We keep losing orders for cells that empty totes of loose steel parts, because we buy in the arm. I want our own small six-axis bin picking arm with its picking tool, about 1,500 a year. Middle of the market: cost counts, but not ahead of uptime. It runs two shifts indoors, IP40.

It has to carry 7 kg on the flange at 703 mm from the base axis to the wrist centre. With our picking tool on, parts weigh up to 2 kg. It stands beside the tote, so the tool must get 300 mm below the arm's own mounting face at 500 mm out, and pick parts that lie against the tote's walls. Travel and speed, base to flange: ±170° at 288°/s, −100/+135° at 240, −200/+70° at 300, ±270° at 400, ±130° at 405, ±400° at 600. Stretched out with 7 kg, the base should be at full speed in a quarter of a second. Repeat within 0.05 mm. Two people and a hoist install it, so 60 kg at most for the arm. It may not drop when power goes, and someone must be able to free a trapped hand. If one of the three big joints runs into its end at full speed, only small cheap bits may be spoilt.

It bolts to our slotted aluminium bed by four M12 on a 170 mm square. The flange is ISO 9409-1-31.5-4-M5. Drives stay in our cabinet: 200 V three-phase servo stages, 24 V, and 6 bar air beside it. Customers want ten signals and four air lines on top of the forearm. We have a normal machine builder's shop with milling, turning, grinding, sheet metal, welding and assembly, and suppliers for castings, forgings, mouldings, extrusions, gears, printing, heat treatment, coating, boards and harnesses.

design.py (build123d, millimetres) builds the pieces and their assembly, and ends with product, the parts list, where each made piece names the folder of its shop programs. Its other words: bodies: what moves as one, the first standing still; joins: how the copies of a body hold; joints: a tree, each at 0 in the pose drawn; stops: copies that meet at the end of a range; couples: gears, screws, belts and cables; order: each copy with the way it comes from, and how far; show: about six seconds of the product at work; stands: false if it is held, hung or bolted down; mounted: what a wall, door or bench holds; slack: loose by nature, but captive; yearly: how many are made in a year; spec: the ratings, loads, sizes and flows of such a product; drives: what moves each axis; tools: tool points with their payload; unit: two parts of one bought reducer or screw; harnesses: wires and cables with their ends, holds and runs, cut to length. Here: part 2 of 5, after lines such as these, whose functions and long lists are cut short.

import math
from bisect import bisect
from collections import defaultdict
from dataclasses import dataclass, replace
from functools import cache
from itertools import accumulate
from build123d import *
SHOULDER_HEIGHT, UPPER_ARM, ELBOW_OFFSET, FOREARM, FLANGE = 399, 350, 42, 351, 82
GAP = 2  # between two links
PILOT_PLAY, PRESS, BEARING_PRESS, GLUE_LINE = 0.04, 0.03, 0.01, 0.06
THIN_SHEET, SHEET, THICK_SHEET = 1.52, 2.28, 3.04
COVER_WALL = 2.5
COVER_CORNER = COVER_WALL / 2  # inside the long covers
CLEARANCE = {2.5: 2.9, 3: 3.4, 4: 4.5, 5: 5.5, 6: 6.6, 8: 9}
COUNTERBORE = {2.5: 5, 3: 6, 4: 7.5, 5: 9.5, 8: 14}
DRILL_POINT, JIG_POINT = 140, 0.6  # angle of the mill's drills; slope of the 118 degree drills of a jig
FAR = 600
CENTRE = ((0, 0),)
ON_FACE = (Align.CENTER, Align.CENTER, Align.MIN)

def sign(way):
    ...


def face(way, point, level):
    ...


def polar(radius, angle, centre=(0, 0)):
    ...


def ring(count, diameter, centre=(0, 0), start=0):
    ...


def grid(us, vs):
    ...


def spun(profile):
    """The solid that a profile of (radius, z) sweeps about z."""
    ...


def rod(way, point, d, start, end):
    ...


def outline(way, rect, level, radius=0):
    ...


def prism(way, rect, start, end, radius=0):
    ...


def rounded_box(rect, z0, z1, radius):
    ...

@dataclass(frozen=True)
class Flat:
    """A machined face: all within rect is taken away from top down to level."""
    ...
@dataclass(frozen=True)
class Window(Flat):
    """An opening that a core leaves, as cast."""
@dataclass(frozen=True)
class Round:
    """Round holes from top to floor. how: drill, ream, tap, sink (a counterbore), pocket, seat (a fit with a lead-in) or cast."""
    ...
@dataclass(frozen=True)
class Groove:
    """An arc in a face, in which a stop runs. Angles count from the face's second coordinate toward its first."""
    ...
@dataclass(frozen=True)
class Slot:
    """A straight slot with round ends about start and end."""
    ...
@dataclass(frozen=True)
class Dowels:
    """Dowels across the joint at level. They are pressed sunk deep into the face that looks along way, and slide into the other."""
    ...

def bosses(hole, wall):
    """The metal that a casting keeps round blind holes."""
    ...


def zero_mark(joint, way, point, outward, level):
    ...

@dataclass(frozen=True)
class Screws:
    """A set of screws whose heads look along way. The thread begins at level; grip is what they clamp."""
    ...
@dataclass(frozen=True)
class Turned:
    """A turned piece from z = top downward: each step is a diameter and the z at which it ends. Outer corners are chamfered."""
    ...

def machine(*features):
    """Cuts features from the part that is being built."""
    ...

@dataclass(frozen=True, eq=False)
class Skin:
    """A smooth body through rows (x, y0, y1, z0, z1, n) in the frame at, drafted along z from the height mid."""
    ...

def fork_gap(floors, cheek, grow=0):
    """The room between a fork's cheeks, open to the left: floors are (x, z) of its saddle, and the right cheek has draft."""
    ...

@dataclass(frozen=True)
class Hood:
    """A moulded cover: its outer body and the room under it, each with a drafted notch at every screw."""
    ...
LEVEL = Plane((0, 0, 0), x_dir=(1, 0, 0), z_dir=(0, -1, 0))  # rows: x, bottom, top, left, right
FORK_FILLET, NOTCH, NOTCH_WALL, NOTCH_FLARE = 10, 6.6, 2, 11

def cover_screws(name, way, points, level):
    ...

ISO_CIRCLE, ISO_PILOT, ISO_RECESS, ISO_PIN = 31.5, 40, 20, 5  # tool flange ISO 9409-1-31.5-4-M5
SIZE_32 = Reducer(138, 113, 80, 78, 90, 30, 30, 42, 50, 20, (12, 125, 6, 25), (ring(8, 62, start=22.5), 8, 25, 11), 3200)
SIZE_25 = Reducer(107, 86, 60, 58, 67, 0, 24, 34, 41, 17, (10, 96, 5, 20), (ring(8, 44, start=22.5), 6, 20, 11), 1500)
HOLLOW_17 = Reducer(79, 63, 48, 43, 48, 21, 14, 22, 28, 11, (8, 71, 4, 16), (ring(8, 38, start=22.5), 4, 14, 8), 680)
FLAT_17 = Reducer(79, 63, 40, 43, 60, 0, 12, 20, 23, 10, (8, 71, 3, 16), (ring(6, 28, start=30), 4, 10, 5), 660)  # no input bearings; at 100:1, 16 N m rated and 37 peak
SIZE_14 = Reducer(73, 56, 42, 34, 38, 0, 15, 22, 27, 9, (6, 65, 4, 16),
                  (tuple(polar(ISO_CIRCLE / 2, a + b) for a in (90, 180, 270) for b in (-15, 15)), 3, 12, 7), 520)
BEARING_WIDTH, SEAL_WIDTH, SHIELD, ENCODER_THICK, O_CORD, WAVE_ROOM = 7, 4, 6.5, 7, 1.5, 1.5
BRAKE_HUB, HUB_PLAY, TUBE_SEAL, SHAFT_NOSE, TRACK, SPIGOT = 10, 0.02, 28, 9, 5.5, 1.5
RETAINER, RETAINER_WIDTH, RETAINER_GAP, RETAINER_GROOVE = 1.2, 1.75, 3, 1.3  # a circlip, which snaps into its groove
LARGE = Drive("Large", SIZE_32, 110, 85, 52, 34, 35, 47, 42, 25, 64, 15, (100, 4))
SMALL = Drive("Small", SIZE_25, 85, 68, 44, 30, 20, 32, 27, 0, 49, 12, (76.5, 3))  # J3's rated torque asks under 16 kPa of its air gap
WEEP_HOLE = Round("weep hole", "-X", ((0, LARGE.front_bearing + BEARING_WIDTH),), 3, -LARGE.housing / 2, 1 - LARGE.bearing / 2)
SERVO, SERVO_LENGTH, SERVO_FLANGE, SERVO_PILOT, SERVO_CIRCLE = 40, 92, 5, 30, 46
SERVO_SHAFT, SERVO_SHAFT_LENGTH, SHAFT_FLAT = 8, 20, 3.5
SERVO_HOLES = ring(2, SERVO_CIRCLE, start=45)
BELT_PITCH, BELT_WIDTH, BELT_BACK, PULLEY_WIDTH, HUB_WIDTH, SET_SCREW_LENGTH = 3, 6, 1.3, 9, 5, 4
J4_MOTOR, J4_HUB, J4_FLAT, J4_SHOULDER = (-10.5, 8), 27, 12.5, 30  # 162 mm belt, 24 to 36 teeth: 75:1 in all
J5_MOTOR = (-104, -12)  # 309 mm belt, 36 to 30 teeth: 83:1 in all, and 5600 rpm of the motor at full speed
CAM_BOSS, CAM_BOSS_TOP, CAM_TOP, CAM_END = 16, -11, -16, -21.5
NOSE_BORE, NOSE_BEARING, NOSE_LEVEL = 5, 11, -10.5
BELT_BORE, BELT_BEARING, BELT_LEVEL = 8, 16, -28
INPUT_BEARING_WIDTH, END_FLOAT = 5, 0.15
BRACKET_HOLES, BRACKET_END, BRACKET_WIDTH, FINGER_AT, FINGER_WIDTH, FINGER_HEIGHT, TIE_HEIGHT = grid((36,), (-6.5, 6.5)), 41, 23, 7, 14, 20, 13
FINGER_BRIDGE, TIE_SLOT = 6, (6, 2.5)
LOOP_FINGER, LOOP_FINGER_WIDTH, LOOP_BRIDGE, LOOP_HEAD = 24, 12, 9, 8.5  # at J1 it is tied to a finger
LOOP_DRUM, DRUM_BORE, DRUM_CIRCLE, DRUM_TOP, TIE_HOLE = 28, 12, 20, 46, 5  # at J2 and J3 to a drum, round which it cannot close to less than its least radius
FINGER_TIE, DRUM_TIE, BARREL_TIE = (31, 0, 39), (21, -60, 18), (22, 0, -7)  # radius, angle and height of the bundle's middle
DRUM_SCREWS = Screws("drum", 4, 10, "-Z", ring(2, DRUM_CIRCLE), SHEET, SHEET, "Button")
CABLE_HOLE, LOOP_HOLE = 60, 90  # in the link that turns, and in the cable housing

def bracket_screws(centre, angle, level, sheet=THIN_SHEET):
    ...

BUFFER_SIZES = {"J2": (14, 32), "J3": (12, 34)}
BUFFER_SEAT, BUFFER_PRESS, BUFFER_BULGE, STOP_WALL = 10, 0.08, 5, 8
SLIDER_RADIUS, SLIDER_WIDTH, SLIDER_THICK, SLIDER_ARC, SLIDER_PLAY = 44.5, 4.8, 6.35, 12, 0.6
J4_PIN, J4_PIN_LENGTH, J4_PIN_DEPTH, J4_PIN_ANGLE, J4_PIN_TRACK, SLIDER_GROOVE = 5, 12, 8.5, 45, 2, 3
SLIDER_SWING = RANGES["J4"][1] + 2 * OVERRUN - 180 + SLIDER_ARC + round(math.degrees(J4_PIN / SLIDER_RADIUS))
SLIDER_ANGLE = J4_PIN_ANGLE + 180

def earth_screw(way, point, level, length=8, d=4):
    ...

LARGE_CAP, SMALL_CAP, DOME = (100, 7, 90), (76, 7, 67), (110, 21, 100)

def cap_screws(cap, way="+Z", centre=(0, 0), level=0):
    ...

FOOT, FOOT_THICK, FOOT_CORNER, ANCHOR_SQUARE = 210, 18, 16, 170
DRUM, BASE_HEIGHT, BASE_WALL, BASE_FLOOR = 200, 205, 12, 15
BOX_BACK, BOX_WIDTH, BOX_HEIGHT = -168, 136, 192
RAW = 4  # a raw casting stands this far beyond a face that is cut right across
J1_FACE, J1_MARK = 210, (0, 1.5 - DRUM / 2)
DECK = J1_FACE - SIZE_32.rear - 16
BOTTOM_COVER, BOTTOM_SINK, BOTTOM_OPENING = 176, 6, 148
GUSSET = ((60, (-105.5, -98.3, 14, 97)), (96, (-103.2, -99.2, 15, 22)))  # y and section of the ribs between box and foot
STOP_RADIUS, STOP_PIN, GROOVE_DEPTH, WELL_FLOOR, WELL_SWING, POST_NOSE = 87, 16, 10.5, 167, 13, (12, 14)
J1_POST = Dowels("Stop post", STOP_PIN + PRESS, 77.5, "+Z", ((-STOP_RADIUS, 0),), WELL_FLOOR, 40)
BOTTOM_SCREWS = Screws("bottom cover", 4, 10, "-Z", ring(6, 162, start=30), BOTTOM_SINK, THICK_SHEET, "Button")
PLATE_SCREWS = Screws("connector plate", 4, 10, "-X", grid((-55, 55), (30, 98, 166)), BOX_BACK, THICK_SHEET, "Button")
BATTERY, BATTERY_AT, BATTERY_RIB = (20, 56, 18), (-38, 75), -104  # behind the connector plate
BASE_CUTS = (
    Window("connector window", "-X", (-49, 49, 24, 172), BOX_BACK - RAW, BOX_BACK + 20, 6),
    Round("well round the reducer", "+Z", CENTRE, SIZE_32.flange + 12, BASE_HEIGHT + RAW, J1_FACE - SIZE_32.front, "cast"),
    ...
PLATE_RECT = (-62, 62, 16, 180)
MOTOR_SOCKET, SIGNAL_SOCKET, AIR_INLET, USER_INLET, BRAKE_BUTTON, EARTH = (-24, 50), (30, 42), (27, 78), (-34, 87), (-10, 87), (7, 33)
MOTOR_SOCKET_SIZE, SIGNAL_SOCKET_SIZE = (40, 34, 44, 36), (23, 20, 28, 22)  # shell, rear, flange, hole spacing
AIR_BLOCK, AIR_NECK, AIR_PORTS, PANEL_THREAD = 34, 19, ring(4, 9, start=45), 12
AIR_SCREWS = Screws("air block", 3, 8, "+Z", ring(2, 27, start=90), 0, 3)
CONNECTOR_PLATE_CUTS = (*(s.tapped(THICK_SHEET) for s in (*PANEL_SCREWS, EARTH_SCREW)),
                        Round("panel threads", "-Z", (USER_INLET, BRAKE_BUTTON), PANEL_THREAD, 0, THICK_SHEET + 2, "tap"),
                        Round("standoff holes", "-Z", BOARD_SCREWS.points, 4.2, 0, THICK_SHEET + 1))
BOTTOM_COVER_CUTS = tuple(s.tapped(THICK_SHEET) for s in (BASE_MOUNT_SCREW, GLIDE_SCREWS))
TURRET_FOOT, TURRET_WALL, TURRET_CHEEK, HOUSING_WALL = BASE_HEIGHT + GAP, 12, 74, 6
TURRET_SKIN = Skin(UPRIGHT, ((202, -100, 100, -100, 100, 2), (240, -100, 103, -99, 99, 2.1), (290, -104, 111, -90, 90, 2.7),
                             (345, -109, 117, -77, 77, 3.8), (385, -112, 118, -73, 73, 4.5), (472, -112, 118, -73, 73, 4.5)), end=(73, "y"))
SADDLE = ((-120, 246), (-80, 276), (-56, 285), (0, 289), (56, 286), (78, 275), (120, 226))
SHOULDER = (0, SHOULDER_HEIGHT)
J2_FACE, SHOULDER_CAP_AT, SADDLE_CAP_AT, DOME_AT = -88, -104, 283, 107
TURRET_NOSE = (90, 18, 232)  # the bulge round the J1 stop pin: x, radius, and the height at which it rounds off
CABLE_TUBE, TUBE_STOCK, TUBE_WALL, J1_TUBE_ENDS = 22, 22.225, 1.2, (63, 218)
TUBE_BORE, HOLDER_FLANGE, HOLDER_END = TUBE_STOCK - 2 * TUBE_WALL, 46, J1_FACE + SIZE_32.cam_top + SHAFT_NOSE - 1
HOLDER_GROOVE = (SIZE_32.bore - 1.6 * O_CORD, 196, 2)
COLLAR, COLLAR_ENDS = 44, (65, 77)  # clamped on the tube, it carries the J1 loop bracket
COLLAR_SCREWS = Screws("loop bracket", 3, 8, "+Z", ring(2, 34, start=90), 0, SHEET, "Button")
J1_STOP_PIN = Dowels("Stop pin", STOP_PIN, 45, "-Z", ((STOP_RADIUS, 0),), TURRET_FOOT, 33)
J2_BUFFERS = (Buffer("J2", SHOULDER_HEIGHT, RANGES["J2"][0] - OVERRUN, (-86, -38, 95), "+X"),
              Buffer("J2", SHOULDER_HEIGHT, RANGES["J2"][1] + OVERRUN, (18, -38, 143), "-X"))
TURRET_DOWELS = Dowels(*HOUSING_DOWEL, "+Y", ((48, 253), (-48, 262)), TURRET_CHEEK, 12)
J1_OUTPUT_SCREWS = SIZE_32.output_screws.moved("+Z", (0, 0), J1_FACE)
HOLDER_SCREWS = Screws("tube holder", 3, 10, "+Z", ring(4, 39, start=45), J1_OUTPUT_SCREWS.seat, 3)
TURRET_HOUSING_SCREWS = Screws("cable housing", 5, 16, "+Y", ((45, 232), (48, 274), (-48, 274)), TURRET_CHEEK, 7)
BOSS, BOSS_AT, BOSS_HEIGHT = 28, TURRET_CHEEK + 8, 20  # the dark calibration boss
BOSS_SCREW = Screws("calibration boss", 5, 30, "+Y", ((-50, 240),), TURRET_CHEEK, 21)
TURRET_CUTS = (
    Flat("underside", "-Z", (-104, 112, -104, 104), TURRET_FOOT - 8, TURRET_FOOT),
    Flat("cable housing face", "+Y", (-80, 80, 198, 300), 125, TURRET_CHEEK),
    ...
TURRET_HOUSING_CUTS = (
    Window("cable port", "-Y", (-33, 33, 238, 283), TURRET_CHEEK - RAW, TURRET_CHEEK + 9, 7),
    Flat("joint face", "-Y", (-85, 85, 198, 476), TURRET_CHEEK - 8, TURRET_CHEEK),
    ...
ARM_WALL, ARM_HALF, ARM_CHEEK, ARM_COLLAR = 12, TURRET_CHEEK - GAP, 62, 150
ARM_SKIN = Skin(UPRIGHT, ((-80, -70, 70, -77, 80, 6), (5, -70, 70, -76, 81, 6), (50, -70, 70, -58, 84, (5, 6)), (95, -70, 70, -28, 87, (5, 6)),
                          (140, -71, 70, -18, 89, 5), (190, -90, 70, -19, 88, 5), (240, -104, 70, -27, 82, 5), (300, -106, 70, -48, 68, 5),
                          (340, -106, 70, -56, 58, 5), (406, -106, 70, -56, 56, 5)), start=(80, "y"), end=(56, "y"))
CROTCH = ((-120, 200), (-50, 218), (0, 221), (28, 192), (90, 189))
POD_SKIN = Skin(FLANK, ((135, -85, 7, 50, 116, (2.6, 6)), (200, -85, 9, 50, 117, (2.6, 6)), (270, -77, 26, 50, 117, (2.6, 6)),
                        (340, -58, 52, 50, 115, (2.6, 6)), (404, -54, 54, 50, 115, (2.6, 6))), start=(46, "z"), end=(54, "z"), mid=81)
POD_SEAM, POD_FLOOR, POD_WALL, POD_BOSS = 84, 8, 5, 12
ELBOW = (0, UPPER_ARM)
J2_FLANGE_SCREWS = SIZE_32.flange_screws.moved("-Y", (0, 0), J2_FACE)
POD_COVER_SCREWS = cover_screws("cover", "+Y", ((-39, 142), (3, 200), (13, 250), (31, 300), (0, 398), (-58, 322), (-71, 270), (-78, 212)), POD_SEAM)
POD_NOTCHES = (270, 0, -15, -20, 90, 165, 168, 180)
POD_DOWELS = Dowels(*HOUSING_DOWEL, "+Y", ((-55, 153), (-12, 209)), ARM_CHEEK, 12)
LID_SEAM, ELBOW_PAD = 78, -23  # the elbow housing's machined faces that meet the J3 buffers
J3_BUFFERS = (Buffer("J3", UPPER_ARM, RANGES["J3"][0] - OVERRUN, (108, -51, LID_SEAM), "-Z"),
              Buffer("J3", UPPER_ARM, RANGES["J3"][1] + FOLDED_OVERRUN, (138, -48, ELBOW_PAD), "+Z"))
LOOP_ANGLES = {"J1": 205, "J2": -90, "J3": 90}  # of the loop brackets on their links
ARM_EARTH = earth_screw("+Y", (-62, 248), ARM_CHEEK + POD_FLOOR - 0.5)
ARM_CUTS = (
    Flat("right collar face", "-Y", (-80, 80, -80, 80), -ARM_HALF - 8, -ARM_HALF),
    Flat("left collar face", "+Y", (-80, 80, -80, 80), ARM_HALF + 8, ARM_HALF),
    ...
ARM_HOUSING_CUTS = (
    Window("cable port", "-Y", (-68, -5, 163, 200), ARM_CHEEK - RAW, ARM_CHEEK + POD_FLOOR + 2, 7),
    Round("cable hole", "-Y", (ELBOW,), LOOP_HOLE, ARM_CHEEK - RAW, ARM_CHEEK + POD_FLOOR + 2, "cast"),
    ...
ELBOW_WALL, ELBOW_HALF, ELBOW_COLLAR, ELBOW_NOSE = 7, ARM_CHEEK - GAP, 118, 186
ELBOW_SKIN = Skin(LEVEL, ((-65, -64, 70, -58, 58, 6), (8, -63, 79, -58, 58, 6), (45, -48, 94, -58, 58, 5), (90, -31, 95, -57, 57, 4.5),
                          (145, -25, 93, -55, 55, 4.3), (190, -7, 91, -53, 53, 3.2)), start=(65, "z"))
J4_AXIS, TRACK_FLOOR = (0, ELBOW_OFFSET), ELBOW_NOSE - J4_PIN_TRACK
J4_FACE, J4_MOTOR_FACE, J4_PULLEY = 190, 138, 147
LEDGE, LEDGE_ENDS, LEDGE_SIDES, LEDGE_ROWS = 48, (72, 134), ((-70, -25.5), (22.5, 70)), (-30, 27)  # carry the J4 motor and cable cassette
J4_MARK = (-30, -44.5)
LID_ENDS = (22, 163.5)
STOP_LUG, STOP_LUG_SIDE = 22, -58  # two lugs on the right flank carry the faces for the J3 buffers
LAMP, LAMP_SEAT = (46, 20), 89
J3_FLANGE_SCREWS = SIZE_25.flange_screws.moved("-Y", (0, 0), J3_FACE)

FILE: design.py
J4_FLANGE_SCREWS = HOLLOW_17.flange_screws.moved("+X", J4_AXIS, J4_FACE)
J3_BRACKET_SCREWS = bracket_screws((0, 0), LOOP_ANGLES["J3"], ELBOW_HALF, SHEET)
J4_BRACKET_SCREWS = Screws("motor bracket", 4, 10, "+Z", grid((110, 124), LEDGE_ROWS), LEDGE, SHEET)
J4_CASSETTE_SCREWS = Screws("cassette", 4, 10, "+Z", grid((97,), LEDGE_ROWS), LEDGE, 3)
ELBOW_EARTH, ELBOW_MOUNT_SCREW = earth_screw("+Z", (80, -31), LEDGE), Screws("tie mount", 3, 8, "+Z", ((80, 30),), LEDGE, 3, "Button")
LID_SCREWS = cover_screws("cover", "+Z", ((76, -47), (76, 47), (138, -45), (138, 45)), LID_SEAM)
ELBOW_CUTS = (
    Window("motor window", "+Z", (32, 160, -41, 41), LID_SEAM + RAW, LID_SEAM - 10, 8),
    Flat("right collar face", "-Y", (-64, 64, -64, 64), -ELBOW_HALF - 8, -ELBOW_HALF),
    Flat("left collar face", "+Y", (-64, 64, -64, 64), ELBOW_HALF + 8, ELBOW_HALF),
    Flat("nose", "+X", (-58, 58, -14, 98), ELBOW_NOSE + 8, ELBOW_NOSE),
    Flat("cover face", "+Z", (LID_ENDS[0] - 0.5, LID_ENDS[1] + 0.5, -72, 72), 98, LID_SEAM, 10),
    Flat("ledges", "+Z", (62, 146, -40, 40), LEDGE + 4, LEDGE, 10),
    Round("J3 reducer seat", "-Y", CENTRE, SIZE_25.flange, -ELBOW_HALF, J3_FLANGE_SCREWS.level, "seat", True),
    Round("J3 motor bore", "-Y", CENTRE, SMALL.housing + 1, J3_FLANGE_SCREWS.level, J3_FLANGE_SCREWS.level + 14, "pocket", True),
    Round("cable hole", "+Y", CENTRE, CABLE_HOLE, ELBOW_HALF + RAW, ELBOW_HALF - 15, "cast"),
    Flat("stop pad", "-Y", (117, 159, ELBOW_PAD - 18, ELBOW_PAD), STOP_LUG_SIDE - 2, -40, 7),
    Round("track of the J4 stop pin", "+X", (J4_AXIS,), 2 * SLIDER_RADIUS + J4_PIN + 1, ELBOW_NOSE, TRACK_FLOOR, "pocket"),
    Round("J4 reducer seat", "+X", (J4_AXIS,), HOLLOW_17.flange, TRACK_FLOOR, J4_FLANGE_SCREWS.level, "seat", True),
    Round("J4 pulley bore", "+X", (J4_AXIS,), 52, J4_FLANGE_SCREWS.level, J4_FLANGE_SCREWS.level - 10, "pocket", True),
    J3_FLANGE_SCREWS.tapped(12), J4_FLANGE_SCREWS.tapped(8), J3_BRACKET_SCREWS.tapped(10),
    *(s.tapped(10) for s in (J4_BRACKET_SCREWS, J4_CASSETTE_SCREWS, ELBOW_EARTH, ELBOW_MOUNT_SCREW, LID_SCREWS)),
    zero_mark("J3", "-Y", (0, 57.5), 90, -ELBOW_HALF), zero_mark("J4", "+X", (J4_MARK[0], ELBOW_OFFSET + J4_MARK[1]), -90, ELBOW_NOSE),
    Groove("J4 stop groove", "+X", J4_AXIS, SLIDER_RADIUS, (SLIDER_ANGLE - SLIDER_SWING, SLIDER_ANGLE + SLIDER_SWING), TRACK_FLOOR, TRACK_FLOOR - SLIDER_GROOVE,
           SLIDER_WIDTH + SLIDER_PLAY),
)
# The bracket slides sideways under its four screws: 4 toward the axis slackens the belt's centres by 1, and 1.5 outward tightens them by 0.5
J4_SLIDE = (-1.5, 4)
J4_BRACKET_FRONT = ((-38.5, 52), (-38.5, 34), (-34, 19), (-34, -7), (-28, -13), (8, -13), (13, -8), (13, 14), (33, 34), (33, 52), (14, 52), (14, 29), (-17, 29), (-17, 52))
J4_BRACKET_PLAN = ((142, -40), (142, 40), (103, 40), (103, -40))

# Flat cable cassettes at J4 and J5: printed cables 0.12 thick lie as a slack spiral between a case and a hub, so that no wire twists.
# J4's are 250 long and wind from 3.6 to 5.9 turns, J5's are 240 long and wind from 1.9 to 3.2 turns; the joints need 1.5 and 0.75
J4_CASE, J4_CASE_ENDS, J4_CORE, J4_STALK, J4_STALK_TIP, J4_STALK_END, J4_HOSE_BORE, J4_LUG = 26, (90, 136), 12, 19, 17, 200, 10, 4
J4_SOCKET_FACE = -4
J4_SOCKETS = {"motors": ("Micro-Fit 2x6", 111, 60), "user": ("JST GH 10", 128.5, 60), "e5": ("JST GH 6", 116, 68), "e6": ("JST GH 6", 128, 68)}  # plug, x, z
J5_CASE, J5_CASE_TOP, J5_CORE, J5_CORE_END, J5_LEAD_BORE, J5_HEAD = 44, 56, 22, 21, 17, 54
J5_SOCKET_FACE, J5_SOCKET_LEVEL, J5_HEAD_LEVEL, J5_EARTH_TAB = -46, 51, 61, 26
J5_SOCKETS = {"m6": ("Micro-Fit 2x3", -5), "e6": ("JST GH 6", 5.5)}  # on the case: plug, z
J5_HEAD_SOCKETS = {"m6": ("Micro-Fit 2x3", 20), "e6": ("JST GH 6", -23)}  # on the hub, looking at its bore: plug, x
PLUG_ROOM = {"Micro-Fit 2x6": (19.1, 7.1, 6.2), "Micro-Fit 2x3": (10.1, 7.1, 6.2), "JST GH 10": (14, 4.4, 3.2), "JST GH 6": (9, 4.4, 3.2)}

# ---------------------------------------------------------------- forearm and its covers, about the wrist centre
FOREARM_ROOT, FORK_HALF, FORK_SEAM, FORK_CROTCH = ELBOW_NOSE + GAP - FOREARM, 38, 45, -69
FOREARM_SKIN = Skin(LEVEL, ((-167, -49, 49, -53, 53, 3.4), (-145, -49, 49, -63, 63, 4.6), (-121, -48, 48, -72, 72, 6.5), (-85, -47, 47, -72, 72, 6.5),
                            (-45, -47, 47, -72, 72, 5), (-12, -47, 47, -72, 72, 5), (47, -47, 47, -72, 72, 5)), end=(47, "z"), draft=1.2)
FOREARM_ROOM = (-151, -76, -37, 37), 39  # plan and half height
J5_FACE, J5_PULLEY = -33, -58.8
PLUG_HOLE, USER_OUTLET, AIR_OUTLET, OUTLET_SEAT = 48, (-135, 0), (-98, 0), 45.5
TRUNNION_BORE, TRUNNION_JOURNAL, TRUNNION_PILOT, TRUNNION_FLANGE, WRIST_BEARING = 24, 30, 43, 58, 42
J4_OUTPUT_SCREWS = HOLLOW_17.output_screws.moved("+X", (0, 0), J4_FACE - FOREARM)
J5_FLANGE_SCREWS = replace(FLAT_17.flange_screws, way="-Y", level=-FORK_SEAM, grip=FLAT_17.end - FLAT_17.front, head="Button")  # through the input housing too
J5_PLATE_RECT, J5_SLOT = (-133, -62, -35, 31), 3
J5_PLATE_SCREWS = Screws("motor plate", 4, 10, "-Y", ((-123, 24), (-72, 24), (-72, -28)), -FORK_SEAM, THICK_SHEET, "Button")
TRUNNION_SCREWS = Screws("trunnion", 3, 8, "+Z", ring(4, 51, start=45), 0, 3)
FORK_TIE = (-109, 22)
FORK_BRACKET_SCREWS = bracket_screws(FORK_TIE, 0, FORK_SEAM)
FORK_COVER_SCREWS = {way: cover_screws("cover", way, grid((-144, -40), (-39, 39)), sign(way) * FORK_SEAM) for way in ("+Y", "-Y")}
J4_STOP_PIN = Dowels("Dowel", J4_PIN, J4_PIN_LENGTH, "-X", (polar(SLIDER_RADIUS, 90 - J4_PIN_ANGLE),), FOREARM_ROOT, J4_PIN_DEPTH)
J4_OUTPUT_PIN_DEPTH = 5  # J4's reducer comes shut, with no way for an anvil: its dowel is pressed into the forearm, and slides into the output
J4_OUTPUT_PIN, J5_OUTPUT_PIN = HOLLOW_17.output_pin("-X", (0, 0), J4_OUTPUT_SCREWS.level, J4_OUTPUT_PIN_DEPTH), FLAT_17.output_pin("+Y", (0, 0), J5_FACE)
J5_CASSETTE_SCREWS, FOREARM_EARTH = Screws("cassette", 3, 8, "+Y", grid((-36,), (-16, 16)), FORK_SEAM, 3), earth_screw("+Y", (-51, 26), FORK_SEAM)
FOREARM_CUTS = (
    Window("motor window", "-Y", (-129, -79, -35, 17), -FORK_SEAM - RAW, -30, 6),
    Window("cable window", "+Y", (-134, -79, -35, 32), FORK_SEAM + RAW, 30, 6),
    Flat("root", "-X", (-50, 50, -54, 54), FOREARM_ROOT - 8, FOREARM_ROOT),
    *(Flat("cover face", way, (-170, 52, -52, 52), sign(way) * (FORK_SEAM + 8), sign(way) * FORK_SEAM) for way in FORK_COVER_SCREWS),
    J4_STOP_PIN.tight(), J4_OUTPUT_PIN.tight(), J5_CASSETTE_SCREWS.tapped(7), FOREARM_EARTH.tapped(7),
    zero_mark("J4", "-X", J4_MARK, -90, FOREARM_ROOT), zero_mark("J5", "+X", (-FORK_HALF - 2, 0), 0, 46),
    Round("J4 pilot", "-X", CENTRE, HOLLOW_17.output, FOREARM_ROOT, J4_OUTPUT_SCREWS.level, "seat"),
    Round("stalk bore", "-X", CENTRE, J4_STALK_TIP, J4_OUTPUT_SCREWS.level, J4_OUTPUT_SCREWS.seat + 4, "seat"),
    Slot("notch for the stalk's lug", "-X", (0, 5), (0, 9.5), J4_LUG, J4_OUTPUT_SCREWS.level, J4_OUTPUT_SCREWS.level + 5),
    Round("plug hole", "+X", CENTRE, PLUG_HOLE, FORK_CROTCH + 2, FORK_CROTCH - 9, "pocket", True),
    Round("J4 screw seat", "+X", CENTRE, 46.5, J4_OUTPUT_SCREWS.seat + 3, J4_OUTPUT_SCREWS.seat, "pocket"),
    Round("J5 reducer seat", "-Y", CENTRE, FLAT_17.nose, -FORK_SEAM, -FORK_HALF + 1, "seat", True),
    Round("trunnion seat", "+Y", CENTRE, TRUNNION_PILOT, FORK_SEAM, FORK_HALF - 1, "seat", True),
    Round("air block seat", "+Z", (AIR_OUTLET,), AIR_BLOCK + 2, OUTLET_SEAT + 4, OUTLET_SEAT, "pocket"),
    Round("air block hole", "+Z", (AIR_OUTLET,), AIR_NECK + 1, OUTLET_SEAT, OUTLET_SEAT - 9),
    Round("user socket seat", "+Z", (USER_OUTLET,), 26, OUTLET_SEAT + 4, OUTLET_SEAT, "pocket"),
    Round("user socket thread", "+Z", (USER_OUTLET,), PANEL_THREAD, OUTLET_SEAT, OUTLET_SEAT - 10, "tap"),
    J4_OUTPUT_SCREWS.drilled_from_behind(), J5_FLANGE_SCREWS.tapped(8), J5_PLATE_SCREWS.tapped(9), TRUNNION_SCREWS.moved("+Y", (0, 0), FORK_SEAM).tapped(8),
    FORK_BRACKET_SCREWS.tapped(), AIR_SCREWS.moved("+Z", AIR_OUTLET, OUTLET_SEAT).tapped(7), *(s.tapped(10) for s in FORK_COVER_SCREWS.values()),
)

# ---------------------------------------------------------------- wrist
WRIST_HALF, WRIST_BACK, J6_FACE, ADAPTER, ADAPTER_THICK = FORK_HALF - GAP, -45, 70, 54, 10
WRIST_SKIN = Skin(LEVEL, ((-49, -33, 33, -38, 38, 4.5), (-22, -35, 35, -39, 39, 4.2), (0, -37, 37, -39, 39, 4), (26, -37, 37, -39, 39, 3), (52, -37, 37, -38, 38, 2.1)))
WRIST_CAP_SKIN = Skin(LEVEL, ((-59, -31, 31, -35, 35, 5), (WRIST_BACK + 1, -33, 33, -35.5, 35.5, 5)), start=(7, "flat"), draft=0)
J5_OUTPUT_SCREWS = FLAT_17.output_screws.moved("+Y", (0, 0), J5_FACE)
J6_FLANGE_SCREWS = SIZE_14.flange_screws.moved("+X", (0, 0), J6_FACE)
ADAPTER_SCREWS = Screws("adapter", 3, 10, "-Z", ring(4, SERVO_CIRCLE)[1:], -SIZE_14.rear, 6)  # reached along the motor's three plain flanks
J6_MOTOR_SCREWS = Screws("motor", 4, 12, "-Z", SERVO_HOLES, -SIZE_14.rear - ADAPTER_THICK, SERVO_FLANGE)
WRIST_CAP_SCREWS = cover_screws("cap", "-X", grid((0,), (-27, 27)), WRIST_BACK)
WRIST_SEAT, WRIST_EARTH = WRIST_HALF - BEARING_WIDTH - WAVE_ROOM, earth_screw("-X", (11, 25.5), WRIST_BACK, d=3)
WRIST_CUTS = (
    Window("motor pocket", "+X", (-21.5, 21.5, -21.5, 21.5), J6_FLANGE_SCREWS.level + RAW, WRIST_BACK - RAW, 6),
    Window("socket channel", "+X", (10, 28, -11.5, 11.5), J6_FLANGE_SCREWS.level + RAW, WRIST_BACK - RAW, 3),
    Flat("front", "+X", (-42, 42, -42, 42), J6_FLANGE_SCREWS.level + 8, J6_FLANGE_SCREWS.level),
    Flat("back", "-X", (-42, 42, -42, 42), WRIST_BACK - 8, WRIST_BACK),
    *(Flat("side", way, (-52, 55, -40, 40), sign(way) * (WRIST_HALF + 8), sign(way) * WRIST_HALF) for way in ("+Y", "-Y")),
    Round("adapter seat", "+X", CENTRE, ADAPTER, J6_FLANGE_SCREWS.level, J6_FLANGE_SCREWS.level - ADAPTER_THICK - 0.5, "seat"),
    Round("J5 pilot", "-Y", CENTRE, FLAT_17.output, -WRIST_HALF, J5_FACE, "seat"),
    Round("bearing seat", "+Y", CENTRE, WRIST_BEARING + PILOT_PLAY / 2, WRIST_HALF, WRIST_SEAT, "seat"),  # H7: the bearing floats against a wave washer
    Round("cable opening", "+Y", CENTRE, 37, WRIST_SEAT, 18, "pocket"),
    J5_OUTPUT_PIN.sliding(), WRIST_EARTH.tapped(), zero_mark("J5 and J6", "-Y", (43, 0), 0, -WRIST_HALF),
    J5_OUTPUT_SCREWS.sunk(-19), J5_OUTPUT_SCREWS.drilled_from_behind(), J6_FLANGE_SCREWS.tapped(), WRIST_CAP_SCREWS.tapped(),
)

# ---------------------------------------------------------------- tool, along z from the flange face
TOOL_PLATE, TOOL_PLATE_THICK = 76, 14
SHOE, SHOE_EAR, SHOE_HEIGHT, SHOE_WAIST = (44.45, 70, 38.1), 10, 24, 46
STEM_POCKET, STEM_PLAY = 4, 0.5  # each end of the stem is screwed into a square pocket, which takes a profile 0.3 over size
STEM, STEM_LENGTH, STEM_ANGLE, STEM_SLOT, STEM_CORE = 40, 153, 24, 8, 6.8  # 40 series T-slot profile
GRIPPER, GRIPPER_LENGTH, GRIPPER_STROKE, FRICTION_RING = 50, 156, 20, 43
GRIPPER_PORTS = ((135, 38), (180, 96))  # angle and depth
FITTING_REACH, FITTING_RISE = 13, 14
TOOL_SCREWS = Screws("tool", 5, 16, "+Z", ring(4, ISO_CIRCLE, start=45), 0, 8)
SHOE_SCREWS = Screws("shoe", 5, 20, "+Z", grid((0,), (-28, 28)), 0, SHOE_EAR)
STEM_SCREW = Screws("stem", 8, 25, "-Z", CENTRE, 0, 10)  # in the frame of a shoe's slanted face
PIN_AT = ((ISO_CIRCLE / 2, 0),)
SLANT = Pos(0, 0, SHOE_HEIGHT) * Rot(0, STEM_ANGLE, 0)
SHOE_PINS = Dowels("Dowel", ISO_PIN, 12, "+Z", tuple((10, y) for _, y in SHOE_SCREWS.points), 0, 7)  # off centre, so that a shoe seats one way only

SHOE_CUTS = (SHOE_SCREWS.drilled(), replace(SHOE_PINS.sliding(), way="+Z", top=SHOE_EAR, floor=-0.2),
             *(Flat("ear", "+Z", (-32, 32, *sides), SHOE[2] + 1, SHOE_EAR) for sides in ((SHOE_WAIST / 2, 43), (-43, -SHOE_WAIST / 2))))
SLANT_AT = polar(SHOE_HEIGHT, 90 + STEM_ANGLE)  # the middle of the stem's face, with the shoe tilted to make it level
SHOE_STEM_SCREW = STEM_SCREW.moved("+Z", (SLANT_AT[0], 0), SLANT_AT[1])
SHOE_RIM, POCKET_HALF = SLANT_AT[1] + STEM_POCKET, (STEM + STEM_PLAY) / 2
SHOE_SLANT_CUTS = (Flat("rim", "+Z", (-38, 18, -25, 25), SHOE_RIM + 20, SHOE_RIM),
                   Flat("stem pocket", "+Z", (SLANT_AT[0] - POCKET_HALF, SLANT_AT[0] + POCKET_HALF, -POCKET_HALF, POCKET_HALF), SHOE_RIM, SLANT_AT[1], 3),
                   SHOE_STEM_SCREW.sunk(-9), SHOE_STEM_SCREW.drilled())


# ---------------------------------------------------------------- turned pieces
def motor_housing_shape(m):
    r = m.reducer
    return Turned(-r.rear, ((m.housing, m.housing_end),), ((r.pilot + 3.8, -r.rear - 0.8 * O_CORD), (r.pilot, m.wall), (m.seal, m.wall - SEAL_WIDTH),
                                                           (m.bearing + PILOT_PLAY / 2, m.front_bearing), (m.stator - 4, m.stator_top), (m.stator + GLUE_LINE, m.housing_end)), 0.3)


def motor_housing_cuts(m):
    return m.housing_screws.sunk(m.housing_end), m.housing_screws.drilled_from_behind(), m.shield_screws.tapped()


def end_shield_shape(m):
    return Turned(m.housing_end + 2, ((m.stator, m.housing_end), (m.housing, m.shield_rim)),
                  ((m.bearing - 4, m.shield_end + BEARING_WIDTH), (m.bearing, m.shield_end), (m.brake, m.shield_rim)))


def end_shield_cuts(m):
    return (m.shield_screws.drilled(), m.brake_screws.tapped(SHIELD + 2), Round("terminal hole", "-Z", ((m.terminal, 0),), 15, m.shield_rim, m.housing_end + 3),
            Round("ways to the housing screws", "-Z", m.housing_screws.points, COUNTERBORE[m.housing_screws.d], m.shield_rim, m.housing_end + 0.4))


def rotor_shaft_shape(m):
    stub, journal, top, end = m.stub - HUB_PLAY, m.journal + BEARING_PRESS, m.reducer.cam_top + (SHAFT_NOSE if m.hollow else 3.5), m.encoder_end + 1
    outside = ((stub, -m.reducer.end), (m.track, -m.reducer.end - TRACK), (journal, m.front_bearing), (m.journal + 3, m.stator_top), (m.journal + 9, m.stator_top - 3),
               (m.rotor_bore - GLUE_LINE, m.stator_end + 2), (m.journal + 3, m.shield_end + BEARING_WIDTH), (journal, m.shield_end + 0.3), (stub, end))
    grooves = tuple((m.stub - 1, z, RETAINER_GROOVE) for z in (m.reducer.cam_top + RETAINER_GROOVE, m.hub_end))
    return Turned(top, outside, ((TUBE_SEAL, top - TRACK), (m.hollow, end)) if m.hollow else (), grooves=grooves)


def buffer_shape(joint):
    d, length = BUFFER_SIZES[joint]
    point = JIG_POINT * (d / 2 - 2)
    return Turned(0, ((d + BUFFER_PRESS, -length - point),), point=point)


DRUM_SHAPE = Turned(DRUM_TOP, ((LOOP_DRUM, SHEET),), ((DRUM_BORE, SHEET),), 0.8)
DRUM_CUTS = (Round("tie holes", "+X", grid((0,), (DRUM_TIE[2] - 6, DRUM_TIE[2] + 6)), TIE_HOLE, LOOP_DRUM / 2, DRUM_BORE / 2 - 2),
             replace(DRUM_SCREWS, points=ring(2, DRUM_CIRCLE, start=-DRUM_TIE[1])).tapped())
STOP_POST = Turned(J1_POST.length, ((POST_NOSE[0], J1_POST.length - POST_NOSE[1]), (J1_POST.d, 0)), edge=1)
TUBE_HOLDER = Turned(HOLDER_SCREWS.seat, ((HOLDER_FLANGE, HOLDER_SCREWS.level), (SIZE_32.bore - PILOT_PLAY, J1_FACE - SIZE_32.hub), (TUBE_SEAL - 2, HOLDER_END)),
                     ((TUBE_BORE, J1_TUBE_ENDS[1]), (CABLE_TUBE, HOLDER_END)), grooves=(HOLDER_GROOVE,))
J5_SHAFT_END = J5_PULLEY - J5_FACE - PULLEY_WIDTH
J5_INPUT_HOUSING = Turned(-FLAT_17.rear, ((77, -FLAT_17.end), (64.5, -25.3), (21, BELT_LEVEL - 0.8)),
                          ((FLAT_17.pilot + 2.6, -FLAT_17.rear - 0.8), (FLAT_17.pilot, -FLAT_17.end - 0.2), (BELT_BEARING, BELT_LEVEL), (14, BELT_LEVEL - 0.8)), 0.3)
J5_INPUT_HOLES = Round("screw holes", "-Z", FLAT_17.flange_screws.points, CLEARANCE[J5_FLANGE_SCREWS.d], -FLAT_17.end, 0.5 - FLAT_17.rear)
J5_INPUT_SHAFT = Turned(NOSE_LEVEL + INPUT_BEARING_WIDTH, ((NOSE_BORE + BEARING_PRESS / 2, NOSE_LEVEL), (6.4, CAM_BOSS_TOP), (SERVO_SHAFT - HUB_PLAY, CAM_END),
                                                           (10, BELT_LEVEL + INPUT_BEARING_WIDTH), (BELT_BORE + BEARING_PRESS / 2, BELT_LEVEL), (SERVO_SHAFT - HUB_PLAY, J5_SHAFT_END)), edge=0.3)
J5_SHAFT_FLATS = tuple(Flat("flat", "+X", (-7, 7, *ends), SERVO_SHAFT / 2 + 0.5, SHAFT_FLAT) for ends in ((CAM_END + 0.3, NOSE_LEVEL), (J5_SHAFT_END - 3, BELT_LEVEL - 0.5)))
J6_ADAPTER = Turned(ADAPTER_SCREWS.level, ((ADAPTER - PILOT_PLAY, J6_MOTOR_SCREWS.level),),
                    ((SIZE_14.pilot + 2.6, -SIZE_14.rear - 0.8), (SIZE_14.pilot, -SIZE_14.end - 0.3), (14, J6_MOTOR_SCREWS.level + 2.8),
                     (SERVO_PILOT, J6_MOTOR_SCREWS.level + 0.8), (SERVO_PILOT + 2.6, J6_MOTOR_SCREWS.level)), 0.3)
J6_ADAPTER_CUTS = (ADAPTER_SCREWS.sunk(J6_MOTOR_SCREWS.level), ADAPTER_SCREWS.drilled(), J6_MOTOR_SCREWS.tapped(ADAPTER_THICK))
TRUNNION = Turned(TRUNNION_SCREWS.grip, ((TRUNNION_FLANGE, 0), (TRUNNION_PILOT - PILOT_PLAY, FORK_HALF - FORK_SEAM), (TRUNNION_JOURNAL + 3, WRIST_HALF - FORK_SEAM),
                                         (TRUNNION_JOURNAL - PILOT_PLAY / 2, -15.5)), ((TRUNNION_BORE, -15.5),), 0.6)
FLANGE_BACK = J6_FACE - FLANGE
J6_OUTPUT_SCREWS = SIZE_14.output_screws.moved("+Z", (0, 0), FLANGE_BACK)
TOOL_FLANGE = Turned(0, ((ISO_PILOT - 0.02, -7), (48, FLANGE_BACK - 2)), ((ISO_RECESS, -6), (14, FLANGE_BACK), (SIZE_14.output, FLANGE_BACK - 2)))
TOOL_FLANGE_CUTS = (J6_OUTPUT_SCREWS.sunk(0), J6_OUTPUT_SCREWS.drilled(), TOOL_SCREWS.tapped(-FLANGE_BACK), Round("pin hole", "+Z", PIN_AT, ISO_PIN - BEARING_PRESS, 0, -6, "ream"),
                    replace(zero_mark("J6", "+Z", (0, -23), -90, -7), start=(0, -25)))
TOOL_PLATE_SHAPE = Turned(TOOL_PLATE_THICK, ((TOOL_PLATE, 0), (ISO_RECESS - PILOT_PLAY, -4)), edge=0.6)

TOOL_PLATE_CUTS = (TOOL_SCREWS.sunk(TOOL_PLATE_THICK), TOOL_SCREWS.drilled(), SHOE_SCREWS.moved("+Z", (0, 0), TOOL_PLATE_THICK).tapped(TOOL_PLATE_THICK),
                   Round("pin hole", "+Z", PIN_AT, ISO_PIN + PRESS, TOOL_PLATE_THICK, -1, "ream"), replace(SHOE_PINS, level=TOOL_PLATE_THICK).tight())
CALIBRATION_BOSS = Turned(BOSS_HEIGHT, ((BOSS, 0),), ((11, BOSS_SCREW.seat - BOSS_AT), (CLEARANCE[BOSS_SCREW.d], 0)), 0.8)


# ================================================================ castings
def base_blank():
    half, lean = FOOT / 2, 2.4
    with BuildPart(mode=Mode.PRIVATE) as blank:
        with BuildSketch(Plane.XZ) as drum:
            Polygon((0, -RAW), (160, -RAW), (160, FOOT_THICK + 1), (DRUM / 2, FOOT_THICK + 5), (DRUM / 2, BASE_HEIGHT + RAW), (0, BASE_HEIGHT + RAW), align=None)
            fillet(drum.vertices().filter_by_position(Axis.X, 99, 101).sort_by(Axis.Y)[0], 3)
        revolve(axis=Axis.Z)
        with BuildSketch(Plane.XY.offset(-RAW)) as foot:
            Polygon((half + lean, 0), (half, half), (-half, half), (-half - lean, 0), (-half, -half), (half, -half), align=None)
            fillet([v for v in foot.vertices() if abs(v.Y) > 1], FOOT_CORNER)
        extrude(amount=FAR, mode=Mode.INTERSECT)
        box = Solid.make_loft([outline("+Y", (BOX_BACK - RAW, -60, -30, BOX_HEIGHT + crown), y, 12) for y, crown in ((-BOX_WIDTH / 2, 0), (0, 1.6), (BOX_WIDTH / 2, 0))], ruled=True)
        box = box.fillet(10, [e for e in box.edges() if abs(e.center().Y) > BOX_WIDTH / 2 - 1])
        add(box.split(Plane.XY.offset(-RAW)))
        add([Solid.make_loft([outline("+Y", rect, side * y, 1.5) for y, rect in GUSSET], ruled=True) for side in (1, -1)])
    return blank.part


def base_room():
    drum = rod("+Z", (0, 0), DRUM - 2 * BASE_WALL, BASE_FLOOR, DECK)
    half = BOX_WIDTH / 2 - BASE_WALL
    box = rounded_box((BOX_BACK + 12, -50, -half, half), BASE_FLOOR, BOX_HEIGHT - BASE_WALL, 6)
    box -= rod("+Z", (0, 0), DRUM - 4, DECK, FAR)
    rib = rounded_box((BATTERY_RIB, BATTERY_RIB + BASE_WALL, -BOX_WIDTH / 2, BATTERY_AT[0] + 10), 0, BATTERY_AT[1] + 44, 3)
    socket = [rounded_box((-STOP_RADIUS - 19, -STOP_RADIUS + 17, -half, half), level, FAR, 8) for half, level in ((22, J1_POST.floor - 9), (38, DECK + 4))]
    return drum.fillet(5, drum.edges().filter_by(GeomType.CIRCLE)) + box - rib - socket


def make_base():
    with BuildPart() as base:
        add(base_blank())
        add(base_room(), mode=Mode.SUBTRACT)
        machine(*BASE_CUTS)
    return base.part


def turret_blank():
    x, radius, top = TURRET_NOSE
    nose = rod("+Z", (x, 0), 2 * radius, TURRET_FOOT - RAW, top + radius)
    return TURRET_SKIN.solid() - fork_gap(SADDLE, TURRET_CHEEK) + nose.fillet(radius - 1, [nose.edges().sort_by(Axis.Z)[-1]])


def turret_room():
    """Its roof runs on under the right cheek, which is solid."""
    within = rounded_box((-FAR, FAR, -FAR, TURRET_CHEEK - 10), J1_OUTPUT_SCREWS.seat + 2, SHOULDER_HEIGHT - 68, 5)
    room = (TURRET_SKIN.solid(TURRET_WALL) & within) - fork_gap(SADDLE, 2 * TURRET_CHEEK, TURRET_WALL + 2)
    return room - bosses(J1_STOP_PIN.tight(), STOP_WALL) - bosses(TURRET_DOWELS.tight(), 6) - [buffer.boss() for buffer in J2_BUFFERS]


def make_turret():
    with BuildPart() as turret:
        add(turret_blank())
        add(turret_room(), mode=Mode.SUBTRACT)
        machine(*TURRET_CUTS, *J2_BUFFERS)
    return turret.part


def slab(way, start, end):
    return prism(way, (-FAR, FAR, -FAR, FAR), start, end)


def turret_housing_blank():
    return TURRET_SKIN.solid() & slab("+Y", TURRET_CHEEK - RAW, FAR)


def turret_housing_room():
    pads = [prism("+Y", (*sorted((x - math.copysign(r, x), math.copysign(100, x))), z - r, z + r), TURRET_CHEEK, FAR, r - 1)
            for holes, r in ((TURRET_HOUSING_SCREWS, 9), (BOSS_SCREW, 18), (TURRET_DOWELS, 14)) for x, z in holes.points]
    room = TURRET_SKIN.solid(HOUSING_WALL) & prism("+Y", (-FAR, FAR, TURRET_FOOT + 7, FAR), TURRET_CHEEK + 7, FAR)
    return room - [rod("+Y", SHOULDER, DOME[0] + 40, DOME_AT - HOUSING_WALL, FAR), *pads]


def make_turret_cable_housing():
    with BuildPart() as housing:
        add(turret_housing_blank())
        add(turret_housing_room(), mode=Mode.SUBTRACT)
        machine(*TURRET_HOUSING_CUTS)
    return housing.part


def arm_blank():
    return ARM_SKIN.solid() - fork_gap(CROTCH, ARM_CHEEK) + rod("+Y", (0, 0), ARM_COLLAR, -ARM_HALF - RAW, ARM_HALF + RAW)


def arm_room():
    room = ARM_SKIN.solid(ARM_WALL) - fork_gap(CROTCH, ARM_CHEEK, ARM_WALL)
    room -= rod("+Y", (0, 0), ARM_COLLAR + 6, -FAR, J2_FLANGE_SCREWS.level + 16)  # deck for the reducer
    room -= rod("+Y", (0, 0), ARM_COLLAR + 6, ARM_HALF - 13, FAR)  # left wall of the barrel
    room -= prism("+Y", (-FAR, FAR, 122, FAR), ARM_CHEEK - 10, FAR)  # wall under the cable housing
    room -= [*bosses(POD_DOWELS.tight(), 5), *(buffer.boss() for buffer in J3_BUFFERS)]
    return room - rod("+Y", ELBOW, 124, -FAR, FAR)  # eye for the J3 output


def make_upper_arm():
    with BuildPart() as arm:
        add(arm_blank())
        add(arm_room(), mode=Mode.SUBTRACT)
        machine(*ARM_CUTS, *J3_BUFFERS)
    return arm.part


def arm_housing_blank():
    return POD_SKIN.solid() & slab("+Y", ARM_CHEEK - RAW, POD_SEAM + RAW)


def arm_housing_room():
    posts = [rod("+Y", p, POD_BOSS, ARM_CHEEK, POD_SEAM + RAW) for p in POD_COVER_SCREWS.points]
    earth_pad = rod("+Y", ARM_EARTH.points[0], 13, ARM_CHEEK, ARM_EARTH.level + 1.8)
    return (POD_SKIN.solid(POD_WALL) & slab("+Y", ARM_CHEEK + POD_FLOOR, FAR)) - posts - earth_pad - bosses(POD_DOWELS.sliding(), 5)


def make_arm_cable_housing():
    with BuildPart() as housing:
        add(arm_housing_blank())
        add(arm_housing_room(), mode=Mode.SUBTRACT)
        machine(*ARM_HOUSING_CUTS)
    return housing.part


def elbow_blank():
    r, half = ELBOW_COLLAR / 2, ELBOW_HALF + RAW
    collar = face("+Y", (0, 0), 0).location * spun(((0, -half), (r - 0.2, -half), (r + 1.2, 0), (r - 0.2, half), (0, half)))
    lugs = [Solid.make_loft([outline("+Y", (x - STOP_LUG / 2 - g, x + STOP_LUG / 2 + g, z0 - g, z1 + g), y, 3) for y, g in ((0, 1.5), (STOP_LUG_SIDE, 0))], ruled=True)
            for (x, _, _), (z0, z1) in zip((buffer.point for buffer in J3_BUFFERS), ((LID_SEAM - 30, LID_SEAM + RAW), (ELBOW_PAD - 1.5, ELBOW_PAD + 34)))]
    return ELBOW_SKIN.solid() + collar + lugs


def elbow_room():
    room = ELBOW_SKIN.solid(ELBOW_WALL) & prism("+Z", (-FAR, J4_FLANGE_SCREWS.level - 8, -FAR, FAR), -FAR, LID_SEAM - 7)
    ear_way = rounded_box((32, 80, LEDGE_ROWS[0] - 8, 0), LEDGE - 4, FAR, 3)  # the cassette draws 56 back, clear of the J4 belt
    room -= rod("+Y", (0, 0), ELBOW_COLLAR + 14, -FAR, J3_FLANGE_SCREWS.level + 12) - ear_way  # deck for the reducer
    return room - [rounded_box((*LEDGE_ENDS, *sides), LEDGE - 10, LEDGE + 2, 2) for sides in LEDGE_SIDES]


def make_elbow_housing():
    with BuildPart() as housing:
        add(elbow_blank())
        add(elbow_room(), mode=Mode.SUBTRACT)
        machine(*ELBOW_CUTS)
    return housing.part


def wrist_gap():
    """The room between the forearm's cheeks, drafted both ways from the middle."""
    return Solid.make_loft([outline("+Y", (FORK_CROTCH - g, 70 + g, -70 - g, 70 + g), y, 8) for y, g in ((-FORK_HALF, 0), (0, 0.9), (FORK_HALF, 0))], ruled=True)


def forearm_blank():
    return (FOREARM_SKIN.solid() & slab("+Y", -FORK_SEAM - RAW, FORK_SEAM + RAW))


def forearm_room():
    plan, half = FOREARM_ROOM
    return rounded_box(plan, -half, half, 6)


def make_forearm():
    with BuildPart() as forearm:
        add(forearm_blank())
        add([wrist_gap(), forearm_room()], mode=Mode.SUBTRACT)
        machine(*FOREARM_CUTS)
    return forearm.part


def make_wrist_body():
    with BuildPart() as wrist:
        add(WRIST_SKIN.solid())
        machine(*WRIST_CUTS)
    return wrist.part


# ================================================================ moulded covers
def moulded(hood, *openings):
    with BuildPart() as cover:
        add(hood.outside())
        add(hood.room(), mode=Mode.SUBTRACT)
        add([*hood.holes(), *openings], mode=Mode.SUBTRACT)
    return cover.part


def cap_hood(cap):
    def crown(radius, height, edge):
        with BuildPart(mode=Mode.PRIVATE) as part:
            with BuildSketch(Plane.XZ) as half:
                Polygon((0, 0), (radius, 0), (radius - height / 30, height), (0, height), align=None)
                fillet(half.vertices().group_by(Axis.Y)[-1].sort_by(Axis.X)[-1], edge)
            revolve(axis=Axis.Z)
        return part.part
    d, height, _ = cap
    return Hood(crown(d / 2, height, height - 1), crown(d / 2 - COVER_WALL, height - COVER_WALL, height - 1 - COVER_WALL), cap_screws(cap), (0, 120, 240))


@cache
def make_large_cap():
    return moulded(cap_hood(LARGE_CAP))


def make_small_cap():
    return moulded(cap_hood(SMALL_CAP))


def make_shoulder_dome():
    return moulded(cap_hood(DOME))


def arm_hood():
    return Hood(POD_SKIN.solid() & slab("+Y", POD_SEAM, FAR), POD_SKIN.solid(COVER_WALL) & slab("+Y", POD_SEAM - 1, FAR), POD_COVER_SCREWS, POD_NOTCHES, COVER_CORNER)


def make_arm_cover():
    return moulded(arm_hood())


def between_ends(way, level, x0, x1, wall=0):
    """What lies beyond a seam between two drafted end walls."""
    return Solid.make_loft([outline(way, (x0 + wall + h / 30, x1 - wall - h / 30, -FAR, FAR), level + h) for h in (-bool(wall), 40)], ruled=True)


def elbow_hood():
    dish = lambda grow: Solid.make_cone(14 + grow, 24 + grow, 12, face("+Z", LAMP, LAMP_SEAT - 2 * grow))
    x, y, _ = J3_BUFFERS[0].point
    bay = lambda grow: Solid.make_loft([outline("+Z", (x - 11 - g, x + 11 + g, y - 30, y + 7.5 + g), z, 6 + g)
                                        for z, g in ((LID_SEAM - 2, grow), (LID_SEAM + 28, grow + 1.5))], ruled=True)  # lays the stop lug bare
    body = (ELBOW_SKIN.solid() & between_ends("+Z", LID_SEAM, *LID_ENDS)) - dish(0) - bay(0)
    hollow = (ELBOW_SKIN.solid(COVER_WALL) & between_ends("+Z", LID_SEAM, *LID_ENDS, COVER_WALL)) - dish(COVER_WALL / 2) - bay(NOTCH_WALL)
    return Hood(body, hollow, LID_SCREWS, (-90, 90, -90, 90), COVER_CORNER)


def lamp_hole():
    return rod("+Z", LAMP, PANEL_THREAD + 0.3, LAMP_SEAT - COVER_WALL - 1, LAMP_SEAT)


def make_elbow_cover():
    return moulded(elbow_hood(), lamp_hole())


def fork_hood():
    body, hollow = (FOREARM_SKIN.solid(wall) & between_ends("+Y", FORK_SEAM, FOREARM_ROOT, FAR, wall) for wall in (0, COVER_WALL))
    return Hood(body, hollow, FORK_COVER_SCREWS["+Y"], (-90, 90, -90, 90), COVER_CORNER)


@cache
def make_fork_cover():
    return moulded(fork_hood())


def wrist_hood():
    return Hood(WRIST_CAP_SKIN.solid() & slab("+X", -FAR, WRIST_BACK), WRIST_CAP_SKIN.solid(COVER_WALL), WRIST_CAP_SCREWS, (-90, 90))


def make_wrist_cap():
    return moulded(wrist_hood())


# ================================================================ turned, milled and sawn pieces
def turned(shape, *cuts):
    with BuildPart() as part:
        revolve(shape.section(), Axis.Z)
        machine(*cuts)
    return part.part


@cache
def make_large_motor_housing():
    return turned(motor_housing_shape(LARGE), *motor_housing_cuts(LARGE), WEEP_HOLE)


def make_small_motor_housing():
    return turned(motor_housing_shape(SMALL), *motor_housing_cuts(SMALL))


@cache
def make_large_end_shield():
    return turned(end_shield_shape(LARGE), *end_shield_cuts(LARGE))


def make_small_end_shield():
    return turned(end_shield_shape(SMALL), *end_shield_cuts(SMALL))


@cache
def make_large_rotor_shaft():
    return turned(rotor_shaft_shape(LARGE), *LARGE.keyways)


def make_small_rotor_shaft():
    return turned(rotor_shaft_shape(SMALL), *SMALL.keyways)


def make_stop_post():
    return turned(STOP_POST)


@cache
def make_j2_buffer():
    return turned(buffer_shape("J2"))


@cache
def make_j3_buffer():
    return turned(buffer_shape("J3"))


@cache
def make_loop_drum():
    return turned(DRUM_SHAPE, *DRUM_CUTS)


def make_tube_holder():
    return turned(TUBE_HOLDER, HOLDER_SCREWS.drilled())


def make_j5_input_housing():
    return turned(J5_INPUT_HOUSING, J5_INPUT_HOLES)


def make_j5_input_shaft():
    return turned(J5_INPUT_SHAFT, *J5_SHAFT_FLATS)


def make_j6_adapter():
    return turned(J6_ADAPTER, *J6_ADAPTER_CUTS)


def make_trunnion():
    return turned(TRUNNION, TRUNNION_SCREWS.drilled())


def make_tool_flange():
    return turned(TOOL_FLANGE, *TOOL_FLANGE_CUTS)


def make_tool_plate():
    return turned(TOOL_PLATE_SHAPE, *TOOL_PLATE_CUTS)


def make_calibration_boss():
    return turned(CALIBRATION_BOSS)


@cache
def make_sleeve(bore, outside, z0, z1):
    with BuildPart() as sleeve:
        with BuildSketch(Plane.XY.offset(z0)):
            Circle(outside / 2)
            Circle(bore / 2, mode=Mode.SUBTRACT)
        extrude(amount=z1 - z0)
    return sleeve.part


def make_j1_cable_tube():
    with BuildPart() as tube:
        add(make_sleeve(TUBE_BORE, CABLE_TUBE + PRESS, *J1_TUBE_ENDS))
    return tube.part


@cache
def make_stem_shoe():
    with BuildPart() as shoe:
        Box(*SHOE, align=ON_FACE)
        machine(*SHOE_CUTS)
        for cut in SHOE_SLANT_CUTS:
            add([Rot(0, STEM_ANGLE, 0) * solid for solid in cut.solids()], mode=Mode.SUBTRACT)
    return shoe.part


def stem_outline():
    half, lip = STEM / 2, STEM_SLOT / 2
    flank = [(half, -half + 2), (half, -lip), (half - 4, -lip), (half - 4, -10), (half - 7, -10), (half - 12, -5)]
    side = flank + [(x, -y) for x, y in flank[::-1]]
    return [polar(math.hypot(x, y), math.degrees(math.atan2(y, x)) + turn) for turn in range(0, 360, 90) for x, y in side]


STEM_THREAD = 18


def make_stem():
    with BuildPart() as stem:
        with BuildSketch():
            Polygon(*stem_outline(), align=None)
            Circle(STEM_CORE / 2, mode=Mode.SUBTRACT)
        extrude(amount=STEM_LENGTH)
        with Locations((0, 0, 0), (0, 0, STEM_LENGTH)):
            Cylinder(STEM_SCREW.d / 2, 2 * STEM_THREAD, mode=Mode.SUBTRACT)
    return stem.part


# ================================================================ sheet pieces and the board
def hole(point, d, slot=0, angle=0):
    """A cut hole: its centre, width, and the length and direction over which it is drawn out."""
    return point, d, slot, angle


CONNECTOR_PLATE_HOLES = (*(hole(p, CLEARANCE[4]) for p in PLATE_SCREWS.points), hole(MOTOR_SOCKET, MOTOR_SOCKET_SIZE[1] + 0.6),
                         hole(SIGNAL_SOCKET, SIGNAL_SOCKET_SIZE[1] + 0.6), hole(AIR_INLET, AIR_NECK + 1))
BOTTOM_COVER_HOLES = tuple(hole(p, CLEARANCE[4]) for p in BOTTOM_SCREWS.points)
J5_MOTOR_SCREWS = Screws("motor", 4, 14, "-Z", ring(2, SERVO_CIRCLE, J5_MOTOR, 135), THICK_SHEET, SERVO_FLANGE + THICK_SHEET)
J5_PLATE_HOLES = (hole(J5_MOTOR, SERVO_PILOT + 0.4), *(hole(p, CLEARANCE[4]) for p in J5_MOTOR_SCREWS.points), *(hole(p, CLEARANCE[4], J5_SLOT) for p in J5_PLATE_SCREWS.points))
J4_MOTOR_SCREWS = Screws("motor", 4, 14, "-X", ring(2, SERVO_CIRCLE, J4_MOTOR, 45), J4_MOTOR_FACE + SHEET, SERVO_FLANGE + SHEET)
J4_BRACKET_HOLES = (hole(J4_MOTOR, SERVO_PILOT + 0.4), *(hole(p, CLEARANCE[4]) for p in J4_MOTOR_SCREWS.points))
J4_FOOT_HOLES = tuple(hole((x, y - sum(J4_SLIDE) / 2), CLEARANCE[4], J4_SLIDE[1] - J4_SLIDE[0], 90) for x, y in J4_BRACKET_SCREWS.points)
BRACKET_FOOT_HOLES = tuple(hole(p, CLEARANCE[4]) for p in BRACKET_HOLES)


def both_sides(*stations):
    """The anticlockwise corners of a strip whose stations are (place, width)."""
    return tuple((x, side * width / 2) for side in (-1, 1) for x, width in stations[::-side])


def tie_slots(middle, bridge, angle):
    """Two slots that lie along angle, on both sides of middle."""
    length, width = TIE_SLOT
    return tuple(hole(polar(bridge / 2, angle + side, middle), width, length - width, angle) for side in (-90, 90))


BRACKET_FOOT = ((18, FINGER_WIDTH), (28, BRACKET_WIDTH), (BRACKET_END, BRACKET_WIDTH))
BRACKET_PLAN = both_sides((0, FINGER_WIDTH), *BRACKET_FOOT)
DRUM_BRACKET_PLAN = both_sides((-15, 8), (-8, BRACKET_WIDTH), (BRACKET_END, BRACKET_WIDTH))
DRUM_BRACKET_HOLES = (*BRACKET_FOOT_HOLES, *(hole(p, CLEARANCE[DRUM_SCREWS.d]) for p in DRUM_SCREWS.points), *tie_slots((BARREL_TIE[0], 0), LOOP_BRIDGE, 90))
J1_LOOP_PLAN = both_sides((-18, 20), (-6, COLLAR), (6, COLLAR), (18, 20), (18, LOOP_FINGER_WIDTH), (30, LOOP_FINGER_WIDTH))
J1_LOOP_HOLES = (hole((0, 0), 25), *(hole(p, CLEARANCE[3]) for p in COLLAR_SCREWS.points))
FINGER_SLOTS, TIE_SLOTS = tie_slots((0, TIE_HEIGHT), FINGER_BRIDGE, 90), tie_slots((0, FINGER_TIE[2]), LOOP_BRIDGE, 0)
SHEET_CORNER = 5


def pierce(plane, holes):
    """Cuts holes through the sheet that lies on plane."""
    with BuildSketch(plane) as cuts:
        for point, d, slot, angle in holes:
            with Locations(point):
                SlotCenterToCenter(slot, d, rotation=angle) if slot else Circle(d / 2)
    extrude(cuts.sketch, amount=THICK_SHEET, mode=Mode.SUBTRACT)


def make_connector_plate():
    with BuildPart() as plate:
        add(prism("+Z", PLATE_RECT, 0, THICK_SHEET, SHEET_CORNER))
        pierce(Plane.XY, CONNECTOR_PLATE_HOLES)
        machine(*CONNECTOR_PLATE_CUTS)
    return plate.part


def make_bottom_cover():
    underside = Plane.XY.offset(BOTTOM_SINK - THICK_SHEET)
    with BuildPart() as cover:
        with BuildSketch(underside):
            Circle(BOTTOM_COVER / 2)
        extrude(amount=THICK_SHEET)
        pierce(underside, BOTTOM_COVER_HOLES)
        machine(*BOTTOM_COVER_CUTS)
    return cover.part
